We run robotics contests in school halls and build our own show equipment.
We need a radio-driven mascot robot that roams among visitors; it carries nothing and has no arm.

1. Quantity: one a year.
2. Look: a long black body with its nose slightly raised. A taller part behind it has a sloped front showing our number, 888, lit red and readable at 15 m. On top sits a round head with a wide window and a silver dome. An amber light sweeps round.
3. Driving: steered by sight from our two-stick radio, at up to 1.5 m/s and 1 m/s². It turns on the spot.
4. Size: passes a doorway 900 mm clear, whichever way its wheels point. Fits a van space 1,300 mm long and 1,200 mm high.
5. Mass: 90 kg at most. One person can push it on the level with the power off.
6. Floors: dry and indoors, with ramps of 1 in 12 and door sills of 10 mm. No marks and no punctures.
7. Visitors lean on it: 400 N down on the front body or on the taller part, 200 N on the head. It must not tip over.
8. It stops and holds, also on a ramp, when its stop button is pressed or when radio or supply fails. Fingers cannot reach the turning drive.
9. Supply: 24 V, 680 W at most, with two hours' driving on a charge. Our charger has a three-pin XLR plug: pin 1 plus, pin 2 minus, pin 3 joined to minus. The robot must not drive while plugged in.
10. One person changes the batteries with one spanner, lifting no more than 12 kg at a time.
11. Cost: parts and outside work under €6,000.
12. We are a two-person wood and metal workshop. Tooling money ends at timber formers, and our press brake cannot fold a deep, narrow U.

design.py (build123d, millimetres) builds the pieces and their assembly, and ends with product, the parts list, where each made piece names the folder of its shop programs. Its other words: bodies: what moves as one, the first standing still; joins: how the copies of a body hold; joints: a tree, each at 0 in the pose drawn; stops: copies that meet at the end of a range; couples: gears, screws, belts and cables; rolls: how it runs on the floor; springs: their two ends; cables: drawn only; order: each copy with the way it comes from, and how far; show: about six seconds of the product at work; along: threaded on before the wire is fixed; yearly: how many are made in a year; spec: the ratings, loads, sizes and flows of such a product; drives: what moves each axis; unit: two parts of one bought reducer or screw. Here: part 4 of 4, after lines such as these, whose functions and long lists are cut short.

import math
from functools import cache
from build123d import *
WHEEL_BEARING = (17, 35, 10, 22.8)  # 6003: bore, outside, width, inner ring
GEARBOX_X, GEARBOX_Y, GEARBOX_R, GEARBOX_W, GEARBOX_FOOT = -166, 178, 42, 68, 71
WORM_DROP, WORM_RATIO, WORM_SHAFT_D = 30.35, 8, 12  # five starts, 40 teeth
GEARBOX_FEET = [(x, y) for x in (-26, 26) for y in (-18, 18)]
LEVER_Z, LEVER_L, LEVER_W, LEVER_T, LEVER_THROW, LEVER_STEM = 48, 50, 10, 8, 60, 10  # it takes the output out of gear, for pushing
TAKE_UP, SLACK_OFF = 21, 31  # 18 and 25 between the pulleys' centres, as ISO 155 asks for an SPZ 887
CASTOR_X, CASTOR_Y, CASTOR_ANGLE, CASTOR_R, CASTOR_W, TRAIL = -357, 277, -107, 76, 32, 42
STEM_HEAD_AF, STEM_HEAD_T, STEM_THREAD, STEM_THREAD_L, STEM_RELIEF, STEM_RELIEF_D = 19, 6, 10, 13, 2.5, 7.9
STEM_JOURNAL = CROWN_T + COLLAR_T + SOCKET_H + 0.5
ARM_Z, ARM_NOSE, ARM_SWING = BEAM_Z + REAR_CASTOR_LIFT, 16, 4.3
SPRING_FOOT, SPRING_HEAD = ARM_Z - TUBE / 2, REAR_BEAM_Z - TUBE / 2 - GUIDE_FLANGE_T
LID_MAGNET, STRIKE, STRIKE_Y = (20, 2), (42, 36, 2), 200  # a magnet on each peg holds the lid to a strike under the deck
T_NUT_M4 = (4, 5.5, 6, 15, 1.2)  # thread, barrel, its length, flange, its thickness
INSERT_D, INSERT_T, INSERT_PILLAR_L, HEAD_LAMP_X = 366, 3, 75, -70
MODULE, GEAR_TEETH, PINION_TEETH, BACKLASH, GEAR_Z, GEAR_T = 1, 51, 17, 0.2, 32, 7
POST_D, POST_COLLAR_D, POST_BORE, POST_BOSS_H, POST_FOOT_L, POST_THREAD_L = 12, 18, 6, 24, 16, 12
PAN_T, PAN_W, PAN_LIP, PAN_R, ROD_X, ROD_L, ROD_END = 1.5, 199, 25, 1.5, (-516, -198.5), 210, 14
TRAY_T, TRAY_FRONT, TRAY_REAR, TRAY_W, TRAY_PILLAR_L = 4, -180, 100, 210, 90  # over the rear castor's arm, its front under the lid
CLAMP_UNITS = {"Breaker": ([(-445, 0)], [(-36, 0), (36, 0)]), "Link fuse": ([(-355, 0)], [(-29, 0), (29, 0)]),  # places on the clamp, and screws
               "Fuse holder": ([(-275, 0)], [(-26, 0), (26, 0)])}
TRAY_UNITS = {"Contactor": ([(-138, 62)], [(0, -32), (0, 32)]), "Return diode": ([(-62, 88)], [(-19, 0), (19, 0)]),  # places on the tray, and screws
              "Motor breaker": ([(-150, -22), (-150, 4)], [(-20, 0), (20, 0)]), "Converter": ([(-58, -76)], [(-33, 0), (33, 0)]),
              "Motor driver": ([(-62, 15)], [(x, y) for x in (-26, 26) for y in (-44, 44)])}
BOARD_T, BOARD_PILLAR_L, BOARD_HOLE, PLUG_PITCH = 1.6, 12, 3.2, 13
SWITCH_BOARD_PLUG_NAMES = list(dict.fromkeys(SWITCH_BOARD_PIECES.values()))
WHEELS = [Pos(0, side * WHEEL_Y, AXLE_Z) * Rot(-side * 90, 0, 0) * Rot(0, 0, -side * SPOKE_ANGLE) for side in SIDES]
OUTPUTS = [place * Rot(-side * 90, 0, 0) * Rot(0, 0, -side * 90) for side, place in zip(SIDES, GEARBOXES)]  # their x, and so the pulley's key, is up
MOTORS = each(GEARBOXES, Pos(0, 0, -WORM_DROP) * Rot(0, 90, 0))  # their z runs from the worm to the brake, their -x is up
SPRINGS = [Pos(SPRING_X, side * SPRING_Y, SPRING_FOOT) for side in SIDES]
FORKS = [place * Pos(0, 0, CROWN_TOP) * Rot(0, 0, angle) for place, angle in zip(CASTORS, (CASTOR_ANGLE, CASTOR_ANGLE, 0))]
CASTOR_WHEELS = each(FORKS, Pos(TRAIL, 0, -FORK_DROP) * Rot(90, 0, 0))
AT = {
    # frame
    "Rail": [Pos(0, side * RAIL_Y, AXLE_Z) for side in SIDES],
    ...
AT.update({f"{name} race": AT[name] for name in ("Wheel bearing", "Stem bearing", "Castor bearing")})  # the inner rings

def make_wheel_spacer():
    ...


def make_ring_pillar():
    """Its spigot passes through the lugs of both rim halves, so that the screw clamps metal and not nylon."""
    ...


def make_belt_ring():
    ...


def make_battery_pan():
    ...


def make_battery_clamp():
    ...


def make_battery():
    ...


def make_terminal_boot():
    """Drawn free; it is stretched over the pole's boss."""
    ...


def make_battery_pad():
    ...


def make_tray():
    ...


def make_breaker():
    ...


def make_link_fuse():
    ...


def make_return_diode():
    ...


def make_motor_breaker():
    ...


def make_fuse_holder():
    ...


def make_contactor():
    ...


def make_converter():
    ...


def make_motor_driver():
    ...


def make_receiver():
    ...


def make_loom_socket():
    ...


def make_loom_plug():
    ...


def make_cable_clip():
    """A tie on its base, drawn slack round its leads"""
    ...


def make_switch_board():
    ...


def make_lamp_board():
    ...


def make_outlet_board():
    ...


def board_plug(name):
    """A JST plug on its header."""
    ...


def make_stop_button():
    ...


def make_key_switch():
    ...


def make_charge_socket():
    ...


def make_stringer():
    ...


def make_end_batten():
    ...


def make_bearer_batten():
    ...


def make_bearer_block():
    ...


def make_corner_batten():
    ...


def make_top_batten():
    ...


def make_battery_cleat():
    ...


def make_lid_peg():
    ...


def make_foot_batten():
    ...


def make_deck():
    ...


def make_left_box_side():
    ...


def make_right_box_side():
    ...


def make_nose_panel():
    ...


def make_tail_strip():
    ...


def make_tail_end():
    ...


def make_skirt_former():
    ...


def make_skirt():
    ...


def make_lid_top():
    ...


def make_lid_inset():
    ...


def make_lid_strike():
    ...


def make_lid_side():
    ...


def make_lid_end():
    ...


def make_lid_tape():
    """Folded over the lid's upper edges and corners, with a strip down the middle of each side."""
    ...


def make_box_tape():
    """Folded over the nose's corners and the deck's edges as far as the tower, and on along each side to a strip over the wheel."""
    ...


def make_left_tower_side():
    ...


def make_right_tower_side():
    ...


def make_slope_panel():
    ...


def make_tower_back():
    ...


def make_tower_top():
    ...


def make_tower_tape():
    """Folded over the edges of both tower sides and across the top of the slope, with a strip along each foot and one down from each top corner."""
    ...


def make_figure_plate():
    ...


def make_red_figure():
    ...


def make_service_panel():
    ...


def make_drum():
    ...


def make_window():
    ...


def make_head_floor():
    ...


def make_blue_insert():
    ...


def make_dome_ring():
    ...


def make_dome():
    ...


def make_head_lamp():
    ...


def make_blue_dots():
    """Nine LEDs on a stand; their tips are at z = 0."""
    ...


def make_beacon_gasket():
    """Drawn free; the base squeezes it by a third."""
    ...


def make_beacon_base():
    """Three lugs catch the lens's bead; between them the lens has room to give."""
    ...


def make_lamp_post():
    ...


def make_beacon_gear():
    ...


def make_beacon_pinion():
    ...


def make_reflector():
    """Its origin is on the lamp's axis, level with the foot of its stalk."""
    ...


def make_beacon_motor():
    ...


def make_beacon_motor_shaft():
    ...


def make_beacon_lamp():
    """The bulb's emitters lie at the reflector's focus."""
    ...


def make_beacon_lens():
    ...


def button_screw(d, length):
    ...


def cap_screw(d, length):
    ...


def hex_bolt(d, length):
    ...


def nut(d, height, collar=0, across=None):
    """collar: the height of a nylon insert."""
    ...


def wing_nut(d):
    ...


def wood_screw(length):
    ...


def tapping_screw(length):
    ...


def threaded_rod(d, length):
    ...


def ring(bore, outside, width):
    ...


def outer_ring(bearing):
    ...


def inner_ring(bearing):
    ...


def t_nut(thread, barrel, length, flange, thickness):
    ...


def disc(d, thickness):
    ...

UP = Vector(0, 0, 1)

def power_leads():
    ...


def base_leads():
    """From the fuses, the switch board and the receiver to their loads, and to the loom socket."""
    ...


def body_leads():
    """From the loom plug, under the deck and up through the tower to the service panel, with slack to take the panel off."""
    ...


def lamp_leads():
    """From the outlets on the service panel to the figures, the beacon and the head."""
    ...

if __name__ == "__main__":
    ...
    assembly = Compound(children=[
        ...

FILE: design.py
        *[at * tapping_screw(19) for at in AT["Hub screw"]],  # Hub screw
        *[at * outer_ring(WHEEL_BEARING) for at in AT["Wheel bearing"]],  # Wheel bearing
        *[at * inner_ring(WHEEL_BEARING) for at in AT["Wheel bearing race"]],  # Wheel bearing race
        *[at * make_wheel_spacer() for at in AT["Wheel spacer"]],  # Wheel spacer
        *[at * make_belt_ring() for at in AT["Belt ring"]],  # Belt ring
        *[at * make_ring_pillar() for at in AT["Ring pillar"]],  # Ring pillar
        *[at * ring(5.3, 10, 1) for at in AT["Ring washer"]],  # Ring washer
        *[at * cap_screw(5, 80) for at in AT["Ring screw"]],  # Ring screw
        *[at * ring(10.5, 20, 2) for at in AT["Axle washer"]],  # Axle washer
        *[at * button_screw(10, 20) for at in AT["Axle screw"]],  # Axle screw
        AT["Battery pan"][0] * make_battery_pan(),  # Battery pan-1
        *[at * make_battery() for at in AT["Battery"]],  # Battery
        *[at * make_terminal_boot() for at in AT["Terminal boot"]],  # Terminal boot
        *[at * threaded_rod(6, ROD_L) for at in AT["Battery rod"]],  # Battery rod
        *[at * make_battery_cleat() for at in AT["Battery cleat"]],  # Battery cleat
        *[at * make_battery_pad() for at in AT["Battery pad"]],  # Battery pad
        *[at * ring(6.4, 12, 1.6) for at in AT["Pan washer"]],  # Pan washer
        *[at * nut(6, 5.2) for at in AT["Pan nut"]],  # Pan nut
        AT["Battery clamp"][0] * make_battery_clamp(),  # Battery clamp-1
        *[at * wing_nut(6) for at in AT["Clamp nut"]],  # Clamp nut
        AT["Breaker"][0] * make_breaker(),  # Breaker-1
        AT["Link fuse"][0] * make_link_fuse(),  # Link fuse-1
        AT["Fuse holder"][0] * make_fuse_holder(),  # Fuse holder-1
        *[at * button_screw(4, 8) for at in AT["Clamp screw"]],  # Clamp screw
        AT["Loom socket"][0] * make_loom_socket(),  # Loom socket-1
        AT["Loom plug"][0] * make_loom_plug(),  # Loom plug-1
        *[at * make_cable_clip() for at in AT["Cable clip"]],  # Cable clip
        *[at * nut(6, TRAY_PILLAR_L) for at in AT["Tray pillar"]],  # Tray pillar
        *[at * ring(6.4, 12, 1.6) for at in AT["Pillar washer"]],  # Pillar washer
        *[at * hex_bolt(6, 35) for at in AT["Pillar bolt"]],  # Pillar bolt
        *[at * button_screw(6, 16) for at in AT["Pillar screw"]],  # Pillar screw
        AT["Tray"][0] * make_tray(),  # Tray-1
        AT["Contactor"][0] * make_contactor(),  # Contactor-1
        AT["Return diode"][0] * make_return_diode(),  # Return diode-1
        *[at * make_motor_breaker() for at in AT["Motor breaker"]],  # Motor breaker
        AT["Converter"][0] * make_converter(),  # Converter-1
        AT["Motor driver"][0] * make_motor_driver(),  # Motor driver-1
        *[at * button_screw(4, 10) for at in AT["Unit screw"]],  # Unit screw
        AT["Receiver"][0] * make_receiver(),  # Receiver-1
        AT["Switch board"][0] * make_switch_board(),  # Switch board-1
        *[at * nut(3, BOARD_PILLAR_L) for at in AT["Switch board pillar"]],  # Switch board pillar
        *[at * button_screw(3, 6) for at in AT["Switch board screw"]],  # Switch board screw
        *[at * button_screw(3, 10) for at in AT["Tray screw"]],  # Tray screw
        AT["Switch board plug"][0] * board_plug("Switch board plug"),  # Switch board plug-1
        AT["Loop plug"][0] * board_plug("Loop plug"),  # Loop plug-1
        AT["Contactor plug"][0] * board_plug("Contactor plug"),  # Contactor plug-1
        *[at * board_plug("Brake plug") for at in AT["Brake plug"]],  # Brake plug
        AT["Converter plug"][0] * board_plug("Converter plug"),  # Converter plug-1
        AT["Inhibit plug"][0] * board_plug("Inhibit plug"),  # Inhibit plug-1
        AT["Deck"][0] * make_deck(),  # Deck-1
        *[at * make_lid_strike() for at in AT["Lid strike"]],  # Lid strike
        *[at * make_stringer() for at in AT["Stringer"]],  # Stringer
        *[at * make_end_batten() for at in AT["End batten"]],  # End batten
        AT["Bearer batten"][0] * make_bearer_batten(),  # Bearer batten-1
        *[at * make_bearer_block() for at in AT["Bearer block"]],  # Bearer block
        *[at * make_corner_batten() for at in AT["Nose batten"]],  # Nose batten
        AT["Left box side"][0] * make_left_box_side(),  # Left box side-1
        AT["Right box side"][0] * make_right_box_side(),  # Right box side-1
        AT["Nose panel"][0] * make_nose_panel(),  # Nose panel-1
        *[at * make_tail_strip() for at in AT["Tail strip"]],  # Tail strip
        AT["Tail end"][0] * make_tail_end(),  # Tail end-1
        *[at * wood_screw(25) for at in AT["Deck screw"]],  # Deck screw
        *[at * wood_screw(25) for at in AT["Box screw"]],  # Box screw
        *[at * wood_screw(25) for at in AT["Nose screw"]],  # Nose screw
        *[at * wood_screw(25) for at in AT["Strip screw"]],  # Strip screw
        *[at * wood_screw(25) for at in AT["Tail screw"]],  # Tail screw
        AT["Skirt former"][0] * make_skirt_former(),  # Skirt former-1
        *[at * wood_screw(35) for at in AT["Former screw"]],  # Former screw
        AT["Skirt"][0] * make_skirt(),  # Skirt-1
        *[at * tapping_screw(19) for at in AT["Skirt screw"]],  # Skirt screw
        *[at * ring(6.4, 12, 1.6) for at in AT["Body washer"]],  # Body washer
        *[at * hex_bolt(6, 45) for at in AT["Body bolt"]],  # Body bolt
        *[at * button_screw(6, 40) for at in AT["Body screw"]],  # Body screw
        AT["Box tape"][0] * make_box_tape(),  # Box tape-1
        AT["Lid top"][0] * make_lid_top(),  # Lid top-1
        AT["Lid inset"][0] * make_lid_inset(),  # Lid inset-1
        *[at * make_lid_side() for at in AT["Lid side"]],  # Lid side
        *[at * make_lid_end() for at in AT["Lid end"]],  # Lid end
        *[at * make_lid_peg() for at in AT["Lid peg"]],  # Lid peg
        *[at * disc(*LID_MAGNET) for at in AT["Lid magnet"]],  # Lid magnet
        *[at * wood_screw(25) for at in AT["Lid side screw"]],  # Lid side screw
        *[at * wood_screw(25) for at in AT["Lid end screw"]],  # Lid end screw
        AT["Lid tape"][0] * make_lid_tape(),  # Lid tape-1
        *[at * make_foot_batten() for at in AT["Foot batten"]],  # Foot batten
        *[at * wood_screw(50) for at in AT["Foot screw"]],  # Foot screw
        *[at * make_corner_batten() for at in AT["Tower batten"]],  # Tower batten
        *[at * make_top_batten() for at in AT["Top batten"]],  # Top batten
        AT["Left tower side"][0] * make_left_tower_side(),  # Left tower side-1
        AT["Right tower side"][0] * make_right_tower_side(),  # Right tower side-1
        AT["Slope panel"][0] * make_slope_panel(),  # Slope panel-1
        AT["Tower back"][0] * make_tower_back(),  # Tower back-1
        AT["Tower top"][0] * make_tower_top(),  # Tower top-1
        *[at * wood_screw(25) for at in AT["Tower screw"]],  # Tower screw
        *[at * wood_screw(25) for at in AT["Tower foot screw"]],  # Tower foot screw
        *[at * wood_screw(25) for at in AT["Slope screw"]],  # Slope screw
        *[at * wood_screw(25) for at in AT["Back screw"]],  # Back screw
        *[at * wood_screw(35) for at in AT["Top screw"]],  # Top screw
        AT["Tower tape"][0] * make_tower_tape(),  # Tower tape-1
        AT["Figure plate"][0] * make_figure_plate(),  # Figure plate-1
        *[at * make_red_figure() for at in AT["Red figure"]],  # Red figure
        *[at * button_screw(3, 12) for at in AT["Plate screw"]],  # Plate screw
        AT["Lamp board"][0] * make_lamp_board(),  # Lamp board-1
        *[at * nut(3, BOARD_PILLAR_L) for at in AT["Lamp board pillar"]],  # Lamp board pillar
        *[at * button_screw(3, 6) for at in AT["Lamp board screw"]],  # Lamp board screw
        AT["Lamp board plug"][0] * board_plug("Lamp board plug"),  # Lamp board plug-1
        AT["Service panel"][0] * make_service_panel(),  # Service panel-1
        *[at * button_screw(4, 10) for at in AT["Service screw"]],  # Service screw
        *[at * t_nut(*T_NUT_M4) for at in AT["T-nut"]],  # T-nut
        AT["Stop button"][0] * make_stop_button(),  # Stop button-1
        AT["Key switch"][0] * make_key_switch(),  # Key switch-1
        AT["Charge socket"][0] * make_charge_socket(),  # Charge socket-1
        *[at * nut(22, 5, across=27) for at in AT["Control nut"]],  # Control nut
        *[at * button_screw(3, 10) for at in AT["Charge socket screw"]],  # Charge socket screw
        *[at * nut(3, 2.4, 1.6) for at in AT["Charge socket nut"]],  # Charge socket nut
        AT["Outlet board"][0] * make_outlet_board(),  # Outlet board-1
        *[at * nut(3, BOARD_PILLAR_L) for at in AT["Outlet board pillar"]],  # Outlet board pillar
        *[at * button_screw(3, 6) for at in AT["Outlet board screw"]],  # Outlet board screw
        *[at * button_screw(3, 8) for at in AT["Panel screw"]],  # Panel screw
        *[at * board_plug("Outlet board plug") for at in AT["Outlet board plug"]],  # Outlet board plug
        AT["Head floor"][0] * make_head_floor(),  # Head floor-1
        *[at * ring(6.4, 12, 1.6) for at in AT["Head washer"]],  # Head washer
        *[at * hex_bolt(6, 45) for at in AT["Head bolt"]],  # Head bolt
        *[at * nut(6, INSERT_PILLAR_L) for at in AT["Insert pillar"]],  # Insert pillar
        AT["Blue insert"][0] * make_blue_insert(),  # Blue insert-1
        *[at * button_screw(6, 12) for at in AT["Insert screw"]],  # Insert screw
        AT["Head lamp"][0] * make_head_lamp(),  # Head lamp-1
        AT["Drum"][0] * make_drum(),  # Drum-1
        *[at * tapping_screw(19) for at in AT["Drum screw"]],  # Drum screw
        AT["Window"][0] * make_window(),  # Window-1
        *[at * button_screw(3, 8) for at in AT["Window screw"]],  # Window screw
        *[at * nut(3, 2.4, 1.6) for at in AT["Window nut"]],  # Window nut
        AT["Blue dots"][0] * make_blue_dots(),  # Blue dots-1
        AT["Dome ring"][0] * make_dome_ring(),  # Dome ring-1
        *[at * button_screw(4, 8) for at in AT["Dome ring screw"]],  # Dome ring screw
        AT["Dome"][0] * make_dome(),  # Dome-1
        *[at * button_screw(4, 8) for at in AT["Dome screw"]],  # Dome screw
        AT["Beacon gasket"][0] * make_beacon_gasket(),  # Beacon gasket-1
        AT["Beacon base"][0] * make_beacon_base(),  # Beacon base-1
        *[at * tapping_screw(16) for at in AT["Beacon screw"]],  # Beacon screw
        AT["Lamp post"][0] * make_lamp_post(),  # Lamp post-1
        AT["Beacon lamp"][0] * make_beacon_lamp(),  # Beacon lamp-1
        AT["Beacon motor"][0] * make_beacon_motor(),  # Beacon motor-1
        AT["Beacon motor shaft"][0] * make_beacon_motor_shaft(),  # Beacon motor shaft-1
        AT["Beacon pinion"][0] * make_beacon_pinion(),  # Beacon pinion-1
        AT["Beacon gear"][0] * make_beacon_gear(),  # Beacon gear-1
        AT["Reflector"][0] * make_reflector(),  # Reflector-1
        AT["Beacon lens"][0] * make_beacon_lens(),  # Beacon lens-1
    ])


# ================================================================ The product

def copies(*names, only=None):
    return [f"{name}-{k + 1}" for name in names for k in range(len(AT[name])) if only is None or k in only]


def share(index, among, *names):
    """Of each piece, the copies that belong to one of several like assemblies."""
    return [copy for name in names for copy in copies(name)[index * len(AT[name]) // among:(index + 1) * len(AT[name]) // among]]


def way_of(copy, way):
    """A direction of a copy's own, in the product."""
    name, _, number = copy.rpartition("-")
    place = AT[name][int(number) - 1]
    return [round(v, 6) + 0.0 for v in (place * Pos(*way)).position - place.position]


def put(group, way=(0, 0, 1), travel=60):
    """Steps that bring copies in along a direction of their own; those that come the same way share a step."""
    steps = {}
    for copy in copies(group) if isinstance(group, str) else group:
        steps.setdefault(tuple(way_of(copy, way)), []).append(copy)
    return [{"put": together, "from": list(direction), "travel": travel} for direction, together in steps.items()]


def put_as_one(together, like, way=(0, 0, 1), travel=60):
    """One step for a bought unit or a group, along a direction of the copy like."""
    return {"put": together, "from": way_of(like, way), "travel": travel}


def put_bearing(copy):
    return put_as_one([copy, copy.replace("-", " race-")], copy, travel=20)


def joined(how, first, second):
    """Joins each copy of the first piece to the copy of the second that it belongs to."""
    return [[copy, copies(second)[k * len(AT[second]) // len(AT[first])], how] for k, copy in enumerate(copies(first))]


def made(material, finish, *names, folder=None):
    return {name: {"folder": folder or name.lower().replace(" ", "_"), "material": material, "finish": finish} for name in names}


def standard(designation, *names, **more):
    return {name: {"bought": designation, **more} for name in names}


def bought(name, sold_as, material, finish, grams, **more):
    return {name: {"bought": sold_as, "material": material, "finish": finish, "grams": grams, **more}}


def tapped(d, pitch, z0, z1, spots=((0, 0),), male=False):
    return [{"male": male, "d": d, "pitch": pitch, "from": [x, y, z0], "to": [x, y, z1]} for x, y in spots]


DOWN = (0, 0, -1)
HANDS, CASTOR_NAMES = ("left", "right"), ("left", "right", "rear")
GEARMOTOR = "24 V 250 W 4000 rpm brushed DC motor with 8:1 worm gearbox, freewheel lever and 24 V 6.7 W spring brake"
GEARMOTOR_PARTS = {  # material, finish, grams
    "Gearbox case": ("aluminium A380", "aluminium", 860), "Worm wheel": ("phosphor bronze", "bronze", 230), "Output shaft": ("steel C45", "steel", 155),
    "Output bearing": ("bearing steel 100Cr6", "steel", 65), "Output seal": ("rubber NBR", "black rubber", 10), "Gearbox cap": ("rubber NBR", "black rubber", 8),
    "Worm shaft": ("case-hardening steel 16MnCr5", "steel", 250), "Worm bearing": ("bearing steel 100Cr6", "steel", 37),
    "Motor stator": ("mild steel S235", "black paint", 1750), "Motor armature": ("copper", "copper", 1600),
    "Brake": ("mild steel S235", "zinc steel", 520), "Brake disc": ("bakelite", "dark grey plastic", 15), "Freewheel lever": ("PA6-GF30", "red plastic", 10),
}
N20 = "N20 gear motor 12 V 480 rpm 0.3 A"
BODY_BLACK, FRAME_GREY = "#1f1e1d paint", "#b9b6b0 paint"

PIECES = {
    **made("mild steel S235", FRAME_GREY, "Rail", "Rail sleeve", "Castor beam", "Rear beam", "Front post", "Rear post", "Front bearer", "Bearer", "Body lug", "Motor shelf",
           "Pivot lug", "Rear stub", "Pivot tube", "Spring plate"),
    **made("mild steel S235", "zinc steel", "Left slide", "Right slide", "Slot cover"),
    **made("spring steel", "blackened steel", "Arm spring"),
    **made("structural steel S355", FRAME_GREY, "Axle"),
    **made("plywood", "maple", "Floor", "Head floor", "Skirt former"),
    **made("aluminium 6061-T6", "aluminium", "Castor socket", "Stem spacer", "Stem collar", "Castor spacer", "Castor collar", "Wheel spacer", "Ring pillar"),
    **made("aluminium 6061-T6", "#2a2a2c paint", "Wheel hub", "Belt ring", "Motor pulley"),
    **made("structural steel S355", "chrome", "Fork crown", "Fork leg"),
    **made("alloy steel 42CrMo4", "zinc steel", "Castor stem"),
    **made("mild steel S235", "zinc steel", "Lid strike"),
    **made("acetal (POM)", "light grey plastic", "Castor wheel", "Spring guide"),
    **made("PA12", "#252527 plastic", "Wheel", "Rim ring", "Left upper guard", "Right upper guard"),
    **made("PA12", "#cfccc4 plastic", "Left lower guard", "Right lower guard"),
    **made("mild steel S235", "black paint", "Battery clamp"),
    **made("aluminium 5052-H32", "aluminium", "Battery pan", "Tray", "Figure plate", "Service panel"),
    **made("FR4", "green plastic", "Switch board", "Lamp board", "Outlet board"),
    **made("pine", "pine", "Stringer", "End batten", "Bearer batten", "Bearer block", "Top batten", "Foot batten", "Lid peg", "Battery cleat"),
    **made("pine", "pine", "Nose batten", "Tower batten", folder="corner_batten"),
    **made("plywood", BODY_BLACK, "Deck", "Left box side", "Right box side", "Nose panel", "Tail strip", "Tail end", "Lid top", "Lid side", "Lid end",
           "Left tower side", "Right tower side", "Slope panel", "Tower back", "Tower top"),
    **made("ABS", "#232120 plastic", "Skirt"),
    **made("ABS", "#161616 plastic", "Lid inset"),
    **made("acrylic", "#7a1f24 plastic", "Red figure"),
    **made("acrylic", "#2f7fc4 plastic", "Blue insert"),
    **made("PC", "clear", "Window"),
    **made("aluminium 3003-H14", "#141415 paint", "Drum"),
    **made("aluminium 3003-H14", "aluminium", "Dome"),
    **made("aluminium 5052-H32", "#141415 paint", "Dome ring"),
    **made("foam", "black rubber", "Beacon gasket"),
    **made("ASA", "#e3b90f plastic", "Beacon base"),
    **made("PA12", "white plastic", "Beacon gear", "Beacon pinion"),
    **made("brass C360", "brass", "Lamp post"),
    **made("resin", "#e4e6ea paint", "Reflector"),

    **{name: {"bought": GEARMOTOR, "material": material, "finish": finish, "grams": grams} for name, (material, finish, grams) in GEARMOTOR_PARTS.items()},
    **bought("Motor plug", "keyed 4-pole motor plug 50 A", "PA6", "black plastic", 30),
    **bought("Pulley key", "parallel key DIN 6885 5x5x20", "steel C45", "steel", 4),
    **bought("Belt", "V-belt SPZ 887", "rubber", "black rubber", 65),
    **bought("Tyre", "grey flat-free polyurethane wheelchair tyre 12 1/2 x 2 1/4, ETRTO 57-203", "TPU", "#c9c7bf rubber", 1100),  # foamed to 0.55 g/cm3
    **bought("Castor tyre", "grey solid castor tyre 6 x 1 1/4", "rubber", "#c9c7bf rubber", 190),
    **bought("Pivot bush", "flanged plain bush 10 x 12 x 15", "acetal (POM)", "dark grey plastic", 1),
    **bought("Bump buffer", "rubber buffer ring 30 x 10 for M8", "rubber", "black rubber", 7),
    **bought("Droop buffer", "rubber buffer ring 30 x 10 for M8", "rubber", "black rubber", 7),
    **bought("Droop washer", "large washer ISO 7093 M8", "mild steel S235", "zinc steel", 6),
    **bought("Battery", "sealed lead-acid battery 12 V 35 Ah, size U1, with lifting handle", "ABS", "dark grey plastic", 10500),
    **bought("Terminal boot", "insulating boot for a battery terminal", "rubber", "black rubber", 6),
    **bought("Battery pad", "self-adhesive foam tape 20 x 3", "foam", "black rubber", 1),
    **bought("Breaker", "circuit breaker 40 A 48 V with manual trip and terminal cover", "PBT-GF30", "black plastic", 130),
    **bought("Link fuse", "covered MIDI fuse holder 58 V with a fuse of 60 A", "PA6", "black plastic", 35),
    **bought("Motor breaker", "thermal circuit breaker 15 A 32 V with manual reset and terminal cover", "PBT-GF30", "black plastic", 25),
    **bought("Return diode", "diode module 50 A 100 V with insulated base and terminal cover", "PBT-GF30", "black plastic", 30),
    **bought("Fuse holder", "covered two-way blade fuse holder 32 V with fuses of 5 A and 7.5 A", "PA6", "black plastic", 45),
    **bought("Loom socket", "keyed 7-pole in-line socket 13 A on a self-adhesive mount", "PA6", "grey plastic", 18),
    **bought("Loom plug", "keyed 7-pole in-line plug 13 A", "PA6", "grey plastic", 12),
    **bought("Cable clip", "self-adhesive cable tie mount 25 x 25 with its tie", "PA6", "white plastic", 2),
    **bought("Contactor", "contactor 80 A with terminal cover, coil 24 V 5 W", "PBT-GF30", "dark grey plastic", 210),
    **bought("Converter", "DC-DC converter 24 V to 12 V 3 A", "aluminium A380", "aluminium", 90),
    **bought("Motor driver", "two-channel motor driver 24 V 2 x 25 A with radio inputs, failsafe and current limit", "aluminium 6063-T6", "aluminium", 150),
    **bought("Receiver", "six-channel radio receiver 5 V with whip aerial", "ABS", "black plastic", 18),
    **bought("Switch board plug", "keyed 2-pole plug and header JST VH 10 A", "PA6", "white plastic", 2),
    **bought("Loop plug", "keyed 3-pole plug and header JST VH 10 A", "PA6", "white plastic", 3),
    **bought("Contactor plug", "keyed 2-pole plug and header JST XH 3 A", "PA6", "white plastic", 0.5),
    **bought("Brake plug", "keyed 3-pole plug and header JST XH 3 A", "PA6", "white plastic", 0.6),
    **bought("Converter plug", "keyed 4-pole plug and header JST XH 3 A", "PA6", "white plastic", 0.8),
    **bought("Inhibit plug", "keyed 5-pole plug and header JST XH 3 A", "PA6", "white plastic", 1),
    **bought("Lamp board plug", "keyed 2-pole plug and header JST VH 10 A", "PA6", "white plastic", 2),
    **bought("Outlet board plug", "keyed 2-pole plug and header JST VH 10 A", "PA6", "white plastic", 2),
    **bought("Stop button", "latching emergency stop switch 22 mm, NC 24 V 6 A", "PA6", "red plastic", 55, threads=tapped(22, 1, 0, -16, male=True)),
    **bought("Key switch", "key switch 22 mm, 24 V 6 A", "zinc", "chrome", 60, threads=tapped(22, 1, 0, -16, male=True)),
    **bought("Charge socket", "XLR panel socket, D size, 50 V 16 A", "PA6", "black plastic", 25),
    **bought("Control nut", "panel nut M22x1", "PA6", "black plastic", 2, threads=tapped(22, 1, 0, 5)),
    **bought("Head lamp", "LED puck lamp 12 V 2 W, self-adhesive", "PC", "white plastic", 35),
    **bought("Blue dots", "3 x 3 blue LED cluster 12 V 0.7 W on a self-adhesive stand", "PC", "#8fbcf0 plastic", 10),
    **bought("Beacon lamp", "LED bulb G4 12 V 3 W in a holder with M10x1 thread", "glass", "clear", 12, threads=tapped(10, 1, 0, POST_THREAD_L + 1)),
    **bought("Beacon lens", "amber beacon lens 100 mm", "PC", "#e8b010 clear", 75),
    **bought("Beacon motor", N20, "mild steel S235", "steel", 9),
    **bought("Beacon motor shaft", N20, "steel C45", "steel", 1),
    **{name: {"bought": "black cloth tape 48 mm", "material": "fabric", "finish": "#2a2927 plastic", "flexible": True} for name in ("Box tape", "Lid tape", "Tower tape")},
    **bought("T-nut", "pronged T-nut M4", "mild steel S235", "zinc steel", 2, threads=tapped(4, 0.7, T_NUT_M4[4], -T_NUT_M4[2])),
    **bought("Insert screw", "nylon button head screw M6x12", "PA6", "black plastic", 1, threads=tapped(6, 1, 0, -12, male=True)),
    **bought("Insert pillar", "hexagon spacer M6 x 75", "aluminium 6061-T6", "aluminium", 12, threads=tapped(6, 1, 0, INSERT_PILLAR_L)),
    **bought("Tray pillar", "hexagon spacer M6 x 90", "aluminium 6061-T6", "aluminium", 14, threads=tapped(6, 1, 0, TRAY_PILLAR_L)),
    **standard("hexagon spacer M3 x 12, tapped through", "Switch board pillar", "Lamp board pillar", "Outlet board pillar", material="brass C360", finish="brass", grams=2, threads=tapped(3, 0.5, 0, BOARD_PILLAR_L)),

    # The axle, ring, gearbox and body screws and the pulleys' set screws go in with medium thread-locker.
    **standard("BEARING 6003", "Wheel bearing", "Wheel bearing race"),
    **standard("BEARING 6001", "Stem bearing", "Stem bearing race"),
    **standard("BEARING 608", "Castor bearing", "Castor bearing race"),
    **standard("ISO4017 M6x70", "Floor bolt"), **standard("ISO4017 M6x45", "Head bolt", "Body bolt"), **standard("ISO4017 M6x35", "Socket bolt", "Pillar bolt"), **standard("ISO4762 M6x16", "Gearbox bolt"),
    **standard("ISO7380 M10x20", "Axle screw", finish="zinc steel"), **standard("ISO7380 M8x60", "Castor bolt", finish="zinc steel"),
    **standard("ISO4017 M6x120", "Jack screw"), **standard("ISO4017 M6x16", "Slide bolt"), **standard("ISO7380 M6x16", "Pillar screw"),
    **standard("ISO4762 M10x120", "Pivot bolt"), **standard("ISO4017 M8x150", "Spring bolt"), **standard("DIN315 M6", "Clamp nut"),
    **standard("ISO7380 M6x40", "Body screw", finish="blackened steel"), **standard("ISO7089 M6", "Body washer", finish="blackened steel"), **standard("MAGNET 20x2", "Lid magnet"),
    **standard("ISO4762 M5x80", "Ring screw", finish="zinc steel"), **standard("ISO7380 M4x10", "Service screw", "Unit screw"),
    **standard("ISO7380 M4x8", "Clamp screw", "Dome screw", "Dome ring screw"), **standard("ISO7380 M3x12", "Plate screw"), **standard("ISO7380 M3x10", "Tray screw", "Charge socket screw"),
    **standard("ISO7380 M3x6", "Switch board screw", "Lamp board screw", "Outlet board screw"), **standard("ISO7380 M3x8", "Window screw", "Panel screw", finish="blackened steel"),
    **standard("ISO4026 M4x8", "Pulley set screw"), **standard(f"ROD M6x{ROD_L}", "Battery rod"),
    **standard("ISO7040 M6", "Floor nut", "Socket nut"), **standard("ISO7040 M8", "Castor nut", "Droop nut"),
    **standard("ISO7040 M10", "Stem nut", "Pivot nut"), **standard("ISO4032 M6", "Pan nut"), **standard("ISO10511 M3", "Window nut", "Charge socket nut"),
    **standard("ISO7089 M6", "Floor washer", "Gearbox washer", "Slide washer", "Jack washer", "Pillar washer", "Head washer", "Pan washer"),
    **standard("ISO7089 M10", "Axle washer"), **standard("ISO7089 M5", "Ring washer"),
    **standard("WOOD 3.5x25", "Deck screw", "Box screw", "Nose screw", "Strip screw", "Tail screw", "Lid side screw", "Lid end screw",
               "Tower screw", "Tower foot screw", "Slope screw", "Back screw", finish="blackened steel"),
    **standard("WOOD 3.5x35", "Top screw", "Former screw", finish="blackened steel"), **standard("WOOD 3.5x50", "Foot screw"),
    **standard("TAPPING 3.5x19", "Skirt screw", "Drum screw", finish="blackened steel"), **standard("TAPPING 3.5x16", "Beacon screw", "Guard screw"),
    **standard("TAPPING 3.5x25", "Guard foot screw"), **standard("TAPPING 3.5x19", "Hub screw"),
}
PIECES["Window"]["flexible"] = True  # it springs against the inside of the drum
PIECES["Castor stem"]["threads"] = tapped(STEM_THREAD, 1.5, STEM_JOURNAL + STEM_RELIEF, STEM_JOURNAL + STEM_RELIEF + STEM_THREAD_L, male=True)
PIECES["Gearbox case"]["threads"] = tapped(6, 1, -GEARBOX_FOOT, 14 - GEARBOX_FOOT, GEARBOX_FEET)

BODIES = {
    "frame": copies("Rail"),
    **{f"{hand} wheel": share(k, 2, "Wheel", "Rim ring", "Tyre", "Wheel hub", "Hub screw", "Wheel bearing", "Belt ring", "Ring pillar", "Ring washer", "Ring screw") for k, hand in enumerate(HANDS)},
    **{f"{hand} pulley": share(k, 2, "Output shaft", "Worm wheel", "Motor pulley", "Pulley key", "Pulley set screw") for k, hand in enumerate(HANDS)},
    **{f"{hand} armature": share(k, 2, "Worm shaft", "Motor armature", "Brake disc") for k, hand in enumerate(HANDS)},
    **{f"{hand} freewheel": share(k, 2, "Freewheel lever") for k, hand in enumerate(HANDS)},
    "rear arm": copies("Rear stub", "Pivot tube", "Pivot bush", "Spring plate") + share(2, 3, "Castor socket", "Socket bolt", "Socket nut", "Stem bearing"),
    **{f"{hand} swivel": share(k, 3, "Fork crown", "Fork leg", "Castor stem", "Stem bearing race", "Stem spacer", "Stem collar", "Stem nut",
                               "Castor bearing race", "Castor spacer", "Castor collar", "Castor bolt", "Castor nut") for k, hand in enumerate(CASTOR_NAMES)},
    **{f"{hand} castor": share(k, 3, "Castor wheel", "Castor tyre", "Castor bearing") for k, hand in enumerate(CASTOR_NAMES)},
    "beacon": copies("Beacon gear", "Reflector"),
    "beacon pinion": copies("Beacon pinion", "Beacon motor shaft"),
}


def hinge(body, place, axis, on="frame", **more):
    return {"name": body, "type": "hinge", "on": on, "moves": body, "at": list(place.position), "axis": list(axis), **more}


JOINTS = [
    *[hinge(f"{hand} wheel", place, (0, -1, 0)) for hand, place in zip(HANDS, WHEELS)],
    *[hinge(f"{hand} pulley", place, (0, -1, 0)) for hand, place in zip(HANDS, OUTPUTS)],
    *[hinge(f"{hand} armature", place, (1, 0, 0)) for hand, place in zip(HANDS, MOTORS)],
    *[hinge(f"{hand} freewheel", place, UP, range=[0, LEVER_THROW], holds_by=share(k, 2, "Freewheel lever", "Gearbox case"))  # by the gearbox's own detent
      for k, (hand, place) in enumerate(zip(HANDS, AT["Freewheel lever"]))],
    hinge("rear arm", AT["Rear stub"][0], (0, -1, 0), range=[0, ARM_SWING]),
    *[hinge(f"{hand} swivel", place, UP, on) for hand, place, on in zip(CASTOR_NAMES, FORKS, ("frame", "frame", "rear arm"))],
    *[hinge(f"{hand} castor", place, Plane(place).z_dir, f"{hand} swivel") for hand, place in zip(CASTOR_NAMES, CASTOR_WHEELS)],
    hinge("beacon", AT["Beacon gear"][0], UP),
    hinge("beacon pinion", AT["Beacon pinion"][0], UP),
]

JOINS = [
    # the frame is MIG-welded in a jig, and so are the rear castor's arm and each fork
    *[[part, rail, "weld"] for part in copies("Axle", "Castor beam") for rail in copies("Rail")],
    *[join for part in ("Rail sleeve", "Motor shelf", "Rear post") for join in joined("weld", part, "Rail")],
    *joined("weld", "Front post", "Castor beam"), *joined("weld", "Front post", "Front bearer"), *joined("weld", "Pivot lug", "Axle"),
    *joined("weld", "Rear post", "Rear beam"), *joined("weld", "Rear post", "Bearer"), *joined("weld", "Body lug", "Bearer"),  # the lugs on their inner side only
    *joined("weld", "Pivot tube", "Rear stub"), *joined("weld", "Spring plate", "Rear stub"), *joined("press", "Pivot bush", "Pivot tube"),
    *joined("press", "Bump buffer", "Spring bolt"), *joined("press", "Droop buffer", "Spring bolt"), *joined("weld", "Fork leg", "Fork crown"),
    *joined("press", "Stem bearing", "Castor socket"), *joined("press", "Castor bearing", "Castor wheel"), *joined("press", "Wheel bearing", "Wheel hub"),
    *joined("press", "Castor tyre", "Castor wheel"),  # stretched over the flanges into its well
    *joined("press", "Tyre", "Wheel"), *joined("press", "Terminal boot", "Battery"),
    *joined("glue", "Wheel hub", "Wheel"),  # the adhesive takes up the play of the printed bore, and five screws hold the wheel on
    *joined("press", "Motor plug", "Motor stator"), *joined("press", "Loom plug", "Loom socket"),  # these plugs slide in and latch
    *[[plug, "Switch board-1", "solder"] for plug in copies(*SWITCH_BOARD_PLUG_NAMES)], *joined("solder", "Lamp board plug", "Lamp board"),
    *joined("solder", "Outlet board plug", "Outlet board"),  # only the header is soldered, and its plug latches
    *joined("press", "T-nut", "Tower back"),  # it is their prongs, not drawn, that hold them
    # on double-sided tape
    *joined("glue", "Receiver", "Tray"), *joined("glue", "Loom socket", "Tray"), *joined("glue", "Head lamp", "Head floor"), *joined("glue", "Blue dots", "Head floor"),
    *[[clip, carrier, "glue"] for clip, carrier in zip(copies("Cable clip"), copies("Deck", "Deck", "Tower top"))], *joined("glue", "Battery pad", "Battery clamp"),
    # box, tower and lid are glued as well as screwed; the tower's foot, the skirt and its former are only screwed
    *[[part, "Deck-1", "glue"] for part in copies("Stringer", "End batten", "Bearer batten", "Bearer block", "Foot batten", "Lid strike", "Box tape")],
    *[[side, part, "glue"] for k, side in enumerate(copies("Left box side", "Right box side")) for part in share(k, 2, "Stringer", "Nose batten")],
    *joined("glue", "Nose batten", "Nose panel"), ["Nose panel-1", "End batten-1", "glue"], ["Tail end-1", "End batten-2", "glue"], *joined("glue", "Tail strip", "Stringer"),
    *[[side, part, "glue"] for k, side in enumerate(copies("Left tower side", "Right tower side")) for part in (*copies("Tower batten")[k::2], copies("Top batten")[k], "Tower tape-1")],
    *[[part, face, "glue"] for k, face in enumerate(copies("Slope panel", "Tower back")) for part in share(k, 2, "Tower batten")], *joined("glue", "Top batten", "Tower top"),
    *[[part, "Lid top-1", "glue"] for part in copies("Lid side", "Lid end", "Lid peg", "Lid inset", "Lid tape")],
    *joined("glue", "Lid magnet", "Lid peg"), *joined("magnet", "Lid magnet", "Lid strike"), *joined("glue", "Red figure", "Figure plate"),
    # the beacon's motor is glued in with its pinion in mesh, which sets the backlash
    *joined("glue", "Lamp post", "Beacon base"), *joined("glue", "Beacon motor", "Beacon base"), *joined("glue", "Reflector", "Beacon gear"),
    *joined("glue", "Beacon pinion", "Beacon motor shaft"), *joined("snap", "Beacon lens", "Beacon base"),
    *joined("glue", "Beacon lamp", "Lamp post"),  # the holder is screwed on with thread-locker, as the gear turns under it
]


def castor_steps(k):
    of = lambda name: share(k, 3, name)
    hand, (wheel,), (socket,) = CASTOR_NAMES[k], of("Castor wheel"), of("Castor socket")
    return [
        {"group": f"{hand} castor wheel", "steps": [
            {"put": [wheel]}, *put(of("Castor tyre")), put_bearing(of("Castor bearing")[0]), *put(of("Castor spacer")),
            put_bearing(of("Castor bearing")[1]), *put(of("Castor collar"))]},
        {"group": f"{hand} fork", "steps": [
            {"put": of("Fork crown")}, *put(of("Fork leg"), (0, 1, 0)), *put(of("Castor stem"), DOWN), *put(of("Stem collar")[:1], DOWN),
            put_as_one([f"@{hand} castor wheel"], socket, DOWN, 120), *put(of("Castor bolt"), travel=70), *put(of("Castor nut"), travel=20)]},
        {"group": f"{hand} castor", "steps": [
            {"put": [socket]}, put_bearing(of("Stem bearing")[0]), *put(of("Stem spacer")), put_bearing(of("Stem bearing")[1]),
            put_as_one([f"@{hand} fork"], socket, DOWN), *put(of("Stem collar")[1:]), *put(of("Stem nut"))]},
        put_as_one([f"@{hand} castor"], socket, (-1, 0, 0), 100), *put(of("Socket bolt"), travel=40), *put(of("Socket nut"), travel=15),
    ]


def drive_steps(k):
    """The gearmotor stands at the slack end of its slots until its belt is on; the jack screw then draws it up, and the slide bolts are tightened."""
    of = lambda *names: share(k, 2, *names)
    hand, (wheel,) = HANDS[k], of("Wheel")
    slide, trough, cover = copies(*[f"{hand.title()} {name}" for name in ("slide", "lower guard", "upper guard")])
    return [
        put_as_one([trough], wheel), *put(of("Guard foot screw")),
        {"group": f"{hand} gearmotor", "steps": [
            {"put": of(*GEARMOTOR_PARTS)}, *put(of("Pulley key"), (1, 0, 0), 10), *put([slide], DOWN), *put(of("Slot cover"), (0, 1, 0)),
            *put(of("Gearbox washer")), *put(of("Gearbox bolt")), *put(of("Motor pulley")), *put(of("Pulley set screw"), travel=15)]},
        {"put": [f"@{hand} gearmotor"], "path": [[0, 0, 0.5], [SLACK_OFF, 0, 0], [0, 0, 200]]}, *put(of("Slide washer")), *put(of("Slide bolt")), *put(of("Motor plug")),
        {"group": f"{hand} wheel", "steps": [
            {"put": of("Wheel hub")}, put_bearing(of("Wheel bearing")[0]), *put(of("Wheel spacer")), put_bearing(of("Wheel bearing")[1]), *put([wheel]), *put(of("Hub screw")),
            *put(of("Tyre"), DOWN), *put(of("Rim ring"), DOWN), *put(of("Ring pillar"), DOWN), *put(of("Belt ring"), DOWN), *put(of("Ring washer")), *put(of("Ring screw"), travel=90)]},
        put_as_one([f"@{hand} wheel"], wheel, travel=120), *put(of("Axle washer")), *put(of("Axle screw")),
        {"put": of("Belt"), "in_place": "wound"},  # the endless belt goes in hanging on the ring, and is then laid slack over the pulley
        *put(of("Jack washer"), travel=15), *put(of("Jack screw"), travel=130), *put([cover], (0, 1, 0), 160), *put(of("Guard screw")),
    ]


FRAME_STEPS = [
    {"put": ["Axle-1"]}, *put("Pivot lug", travel=320), *put(["Rail-1"], (0, -1, 0), 220), *put(["Rail-2"], (0, 1, 0), 220), *put("Rail sleeve"), *put("Castor beam"), *put("Motor shelf"),
    *put("Front post"), *put("Front bearer"), *put("Rear post"), *put("Rear beam", (0, 1, 0)), *put("Bearer"), *put("Body lug", (1, 0, 0)),
]
# Each spring is drawn down to length on a long threaded rod, which is then changed for its bolt, one side at a time.
ARM_STEPS = [
    {"group": "arm", "steps": [{"put": ["Rear stub-1"]}, *put("Pivot tube", travel=70), *put("Spring plate", DOWN), *put("Pivot bush", travel=20)]},
    {"put": ["@arm"], "from": [1, 0, 0], "travel": 260}, *put("Pivot bolt", travel=125), *put("Pivot nut", travel=30),
    *[step for k, hand in enumerate(HANDS) for step in (
        {"group": f"{hand} spring", "steps": [{"put": share(k, 2, "Spring guide")}, *put(share(k, 2, "Bump buffer")), *put(share(k, 2, "Arm spring"), DOWN, 90)]},
        {"put": [f"@{hand} spring"], "from": [-1, 0, 0], "travel": 60})],
    *put("Spring bolt", travel=170), *put("Droop buffer", travel=35), *put("Droop washer", travel=25), *put("Droop nut", travel=25),
]
BASE_STEPS = [
    *put("Floor", DOWN, 160), *put(copies("Floor bolt")[:-2], travel=80), {"put": copies("Floor bolt")[-2:], "path": [[0, 0, 75], [-60, 0, 0], [0, 0, 100]]},
    *put("Tray pillar"), *put("Pillar washer", travel=20), *put("Pillar bolt", travel=40),
    {"put": ["Battery pan-1"], "path": [[0, 0, 2], [-200, 0, 0], [-200, 0, 0]]}, *put("Battery cleat", travel=260), *put("Battery rod", travel=220),
    *put("Pan washer", travel=190), *put("Pan nut", travel=190), *put("Floor washer", travel=20), *put("Floor nut", travel=20),
    {"group": "switch board", "steps": [{"put": ["Switch board-1"]}, *put(copies(*SWITCH_BOARD_PLUG_NAMES))]},  # its controller is programmed through J10 before it is fitted
    {"group": "tray", "steps": [
        {"put": ["Tray-1"]}, *put("Switch board pillar"), *put("Tray screw"), *put(copies(*TRAY_UNITS, "Receiver", "Loom socket")), *put("Unit screw"),
        put_as_one(["@switch board"], "Tray-1"), *put("Switch board screw")]},
    {"put": ["@tray"], "from": [0, 0, 1], "travel": 200}, *put("Pillar screw"),
]
BATTERY_STEPS = [
    *put("Battery", travel=260),
    {"group": "battery clamp", "steps": [{"put": ["Battery clamp-1"]}, *put("Battery pad", travel=30), *put(copies(*CLAMP_UNITS)), *put("Clamp screw")]},
    put_as_one(["@battery clamp"], "Battery clamp-1"), *put("Clamp nut"), *put("Terminal boot"),
]
# The seam tape is stuck on in strips, but is drawn and put on as one piece for each of box, tower and lid
BOX_STEPS = [
    {"group": "box", "steps": [
        {"put": ["Deck-1"]}, *put("Stringer", DOWN), *put(copies("End batten", "Bearer batten", "Bearer block"), DOWN), *put("Deck screw"), *put("Nose batten", (-1, 0, 0)),
        *put("Nose panel"), *put("Nose screw"), *put("Skirt former"), *put("Former screw"), *put("Skirt", DOWN), *put("Skirt screw"),
        *put(copies("Left box side", "Right box side")), *put("Box screw"), *put("Tail end"), *put("Tail screw"), *put("Tail strip"), *put("Strip screw"),
        *put("Foot batten"), *put("Foot screw"), *put("Lid strike", DOWN), *put(copies("Cable clip")[:2]), {"put": ["Box tape-1"], "in_place": "wound"}]},
    {"put": ["@box"], "from": [0, 0, 1], "travel": 400}, *put("Body washer"), *put("Body bolt"), *put("Body screw"), *put("Loom plug", (1, 0, 0), 25),
]
TOWER_STEPS = [
    {"group": "lamp board", "steps": [{"put": ["Lamp board-1"]}, *put("Lamp board plug")]},
    {"group": "slope", "steps": [
        {"put": ["Slope panel-1"]}, *put(copies("Tower batten")[:2], DOWN), *put("Slope screw"), *put("Figure plate"), *put("Red figure"), *put("Plate screw"),
        *put("Lamp board pillar", DOWN), put_as_one(["@lamp board"], "Lamp board-1", DOWN), *put("Lamp board screw")]},
    {"group": "back", "steps": [{"put": ["Tower back-1"]}, *put(copies("Tower batten")[2:], DOWN), *put("Back screw"), *put("T-nut")]},
    {"group": "tower", "steps": [
        {"put": ["Tower top-1"]}, *put("Top batten", DOWN), *put("Top screw"), *put("Head floor"), *put("Head washer"), *put("Head bolt"), *put("Insert pillar"), *put(["Cable clip-3"]),
        put_as_one(["@back"], "Tower back-1"), put_as_one(["@slope"], "Slope panel-1"), *put(copies("Left tower side", "Right tower side")), *put("Tower screw")]},
    {"put": ["@tower"], "from": [0, 0, 1], "travel": 100}, *put("Tower foot screw"), {"put": ["Tower tape-1"], "in_place": "wound"},
]
BEACON_STEPS = [
    {"group": "beacon", "steps": [
        {"put": ["Beacon base-1"]}, *put("Lamp post"), put_as_one(copies("Beacon motor", "Beacon motor shaft"), "Beacon motor-1"),
        *put("Beacon pinion"), *put("Beacon gear"), *put("Beacon lamp"), *put("Reflector")]},
    *put("Beacon gasket"), put_as_one(["@beacon"], "Beacon base-1"), *put("Beacon screw"), *put("Beacon lens", travel=100),
]
HEAD_STEPS = [
    *put("Head lamp"), *put("Blue dots", (0, 1, 0)), *put("Blue insert"), *put("Insert screw"),
    {"group": "head", "steps": [
        {"put": ["Drum-1"]}, *put("Window", DOWN, 170), *put("Window screw"), *put("Window nut"),
        *put("Dome ring"), *put("Dome ring screw"), *put("Dome"), *put("Dome screw")]},
    {"put": ["@head"], "from": [0, 0, 1], "travel": 130}, *put("Drum screw"),
]
# The leads of figures, beacon and head hang at the tower's opening, and are plugged into the panel in the hand before it is screwed on.
PANEL_STEPS = [
    {"group": "outlet board", "steps": [{"put": ["Outlet board-1"]}, *put("Outlet board plug")]},
    {"group": "service panel", "steps": [
        {"put": ["Service panel-1"]}, *put(copies("Stop button", "Key switch", "Charge socket")), *put("Charge socket screw"), *put(copies("Control nut", "Charge socket nut")),
        *put("Outlet board pillar"), *put("Panel screw"), put_as_one(["@outlet board"], "Outlet board-1"), *put("Outlet board screw")]},
    put_as_one(["@service panel"], "Service panel-1"), *put("Service screw"),
]
LID_STEPS = [
    {"group": "lid", "steps": [
        {"put": ["Lid top-1"]}, *put("Lid inset"), *put("Lid peg", (-1, 0, 0)), *put("Lid end"), *put("Lid end screw"), *put("Lid side"), *put("Lid side screw"),
        *put("Lid magnet", DOWN), {"put": ["Lid tape-1"], "in_place": "wound"}]},
    put_as_one(["@lid"], "Lid top-1"),
]

product = {
    "name": "Radio-driven mascot robot",
    "yearly": 1,
    "pieces": PIECES,
    "bodies": BODIES,
    "joins": JOINS,
    "joints": JOINTS,

    "stops": [
        {"joint": "rear arm", "at": 0, "between": ["Spring plate-1", "Droop buffer-1"]}, {"joint": "rear arm", "at": ARM_SWING, "between": ["Spring plate-1", "Bump buffer-1"]},
        *[{"joint": f"{hand} freewheel", "at": angle, "between": share(k, 2, "Freewheel lever", "Gearbox case")} for k, hand in enumerate(HANDS) for angle in (0, LEVER_THROW)],
    ],
    "springs": [{"copy": copy, "from": ["rear arm", list(place.position)], "to": ["frame", [place.position.X, place.position.Y, SPRING_HEAD]]}
                for copy, place in zip(copies("Arm spring"), SPRINGS)],
    "couples": [
        *[{"follows": f"{hand} pulley", "drive": f"{hand} wheel", "between": share(k, 2, "Motor pulley", "Belt ring"), "belt": f"Belt-{k + 1}"} for k, hand in enumerate(HANDS)],
        *[{"follows": f"{hand} armature", "drive": f"{hand} pulley", "ratio": WORM_RATIO, "between": share(k, 2, "Worm shaft", "Worm wheel"), "unit": True} for k, hand in enumerate(HANDS)],
        {"follows": "beacon pinion", "drive": "beacon", "ratio": -GEAR_TEETH / PINION_TEETH, "between": ["Beacon pinion-1", "Beacon gear-1"]},
    ],
    # 0.6 N m at 13 A, through 8 x 224 / 75 at 78%, gives 11.2 N m; the driver's 25 A gives 22.
    # The switch board holds the robot to 1.5 m/s and 1 m/s2.
    # It has the motors switched on for at most half of the time, so that both at 25 A draw 25 A from the supply.
    "drives": [
        *[{"joint": f"{hand} wheel", "by": share(k, 2, "Motor stator", "Motor armature"), "rated": 11.2, "peak": 22, "speed": 540, "brake": True} for k, hand in enumerate(HANDS)],
        {"joint": "beacon", "by": ["Beacon motor-1", "Beacon motor shaft-1"], "rated": 0.04, "peak": 0.12, "speed": 960},
    ],
    "rolls": {"along": [-1, 0, 0], "wheels": [["left wheel", "Tyre-1"], ["right wheel", "Tyre-2"]]},
    # Rails
    #   24 V, 40 A   front battery > link fuse (60 A) > rear battery; their plus > breaker > contactor > motor driver; 6 mm2
    #                the return diode across the contactor leads the motors' braking current back when it is open
    #   24 V, 7.5 A  breaker > fuse holder > loom plug > charge socket pins 1 and 2; 1.5 mm2
    #   24 V, 3 A    breaker > fuse holder (5 A) > switch board J1 > its self-resetting fuse > J2 > loom plug > key switch > stop button > J2; all small loads hang behind this loop
    #   12 V, 0.7 A  switch board J6 > converter > loom plug > outlet board J4, plus on pole 1
    #   5 V, 0.04 A  the switch board's regulator > its controller, and J8 > receiver
    # Loads and inputs
    #   drive motors, 25 A peak each   motor driver's two channels > a thermal breaker of 15 A each > motor plugs; 4 mm2
    #   brakes, 0.3 A each             switch board J4 and J5 > motor plugs; they close without current, and at every stop with the sticks at neutral
    #   contactor coil, 0.2 A          switch board J3; it closes only with the sticks at neutral; key, stop button, charger or a lost signal drop it and cut the drives
    #   driver's capacitors, 0.24 A    switch board J7.1 charges them through 100 ohm before the contactor closes
    #   charger's inhibit              charge socket pin 3, which the charger's plug ties to minus > loom plug > switch board J7.5
    #   receiver                       both channels > switch board J8 > its controller > J9 > motor driver
    #   beacon lamp, beacon motor, figures, blue dots, head lamp   outlet board J1, J2, J3, J5 and J6
    # Service: batteries, breakers, fuses, freewheel levers, belt adjusters and the loom plug lie under the lid.
    # Two bolts there and a screw in each side free the whole body from the chassis.
    "cables": [*power_leads(), *base_leads(), *body_leads(), *lamp_leads()],
    "order": [
        *FRAME_STEPS, *ARM_STEPS, *castor_steps(0), *castor_steps(1), *castor_steps(2), *BASE_STEPS, *drive_steps(0), *drive_steps(1), *BATTERY_STEPS,
        *BOX_STEPS, *TOWER_STEPS, *BEACON_STEPS, *HEAD_STEPS, *PANEL_STEPS, *LID_STEPS,
    ],
    "show": [
        {"light": True, "move": {"beacon": 360, "left swivel": -CASTOR_ANGLE, "right swivel": -CASTOR_ANGLE}, "seconds": 1},
        {"move": {"roll": 800, "beacon": 1440, "left castor": 600, "right castor": 600}, "seconds": 2.5},
        {"move": {"beacon": 1800, "left swivel": 180 - CASTOR_ANGLE, "right swivel": -180 - CASTOR_ANGLE}, "seconds": 0.8},
        {"move": {"roll": 0, "beacon": 2520, "left castor": 1200, "right castor": 1200}, "seconds": 2},
    ],
    "spec": {
        "grams": 68000,
        "volts": 24, "watts": 680,
        "loads": [  # a person leaning on the lid, the tail and the dome, and the drives' peak torque
            *[{"on": piece, "newtons": newtons, "way": list(DOWN)} for piece, newtons in (("Lid top-1", 400), ("Lid inset-1", 400), ("Tower top-1", 400), ("Dome-1", 200))],
            *[{"joint": f"{hand} wheel", "newton_metres": 22} for hand in HANDS],
        ],
    },
}
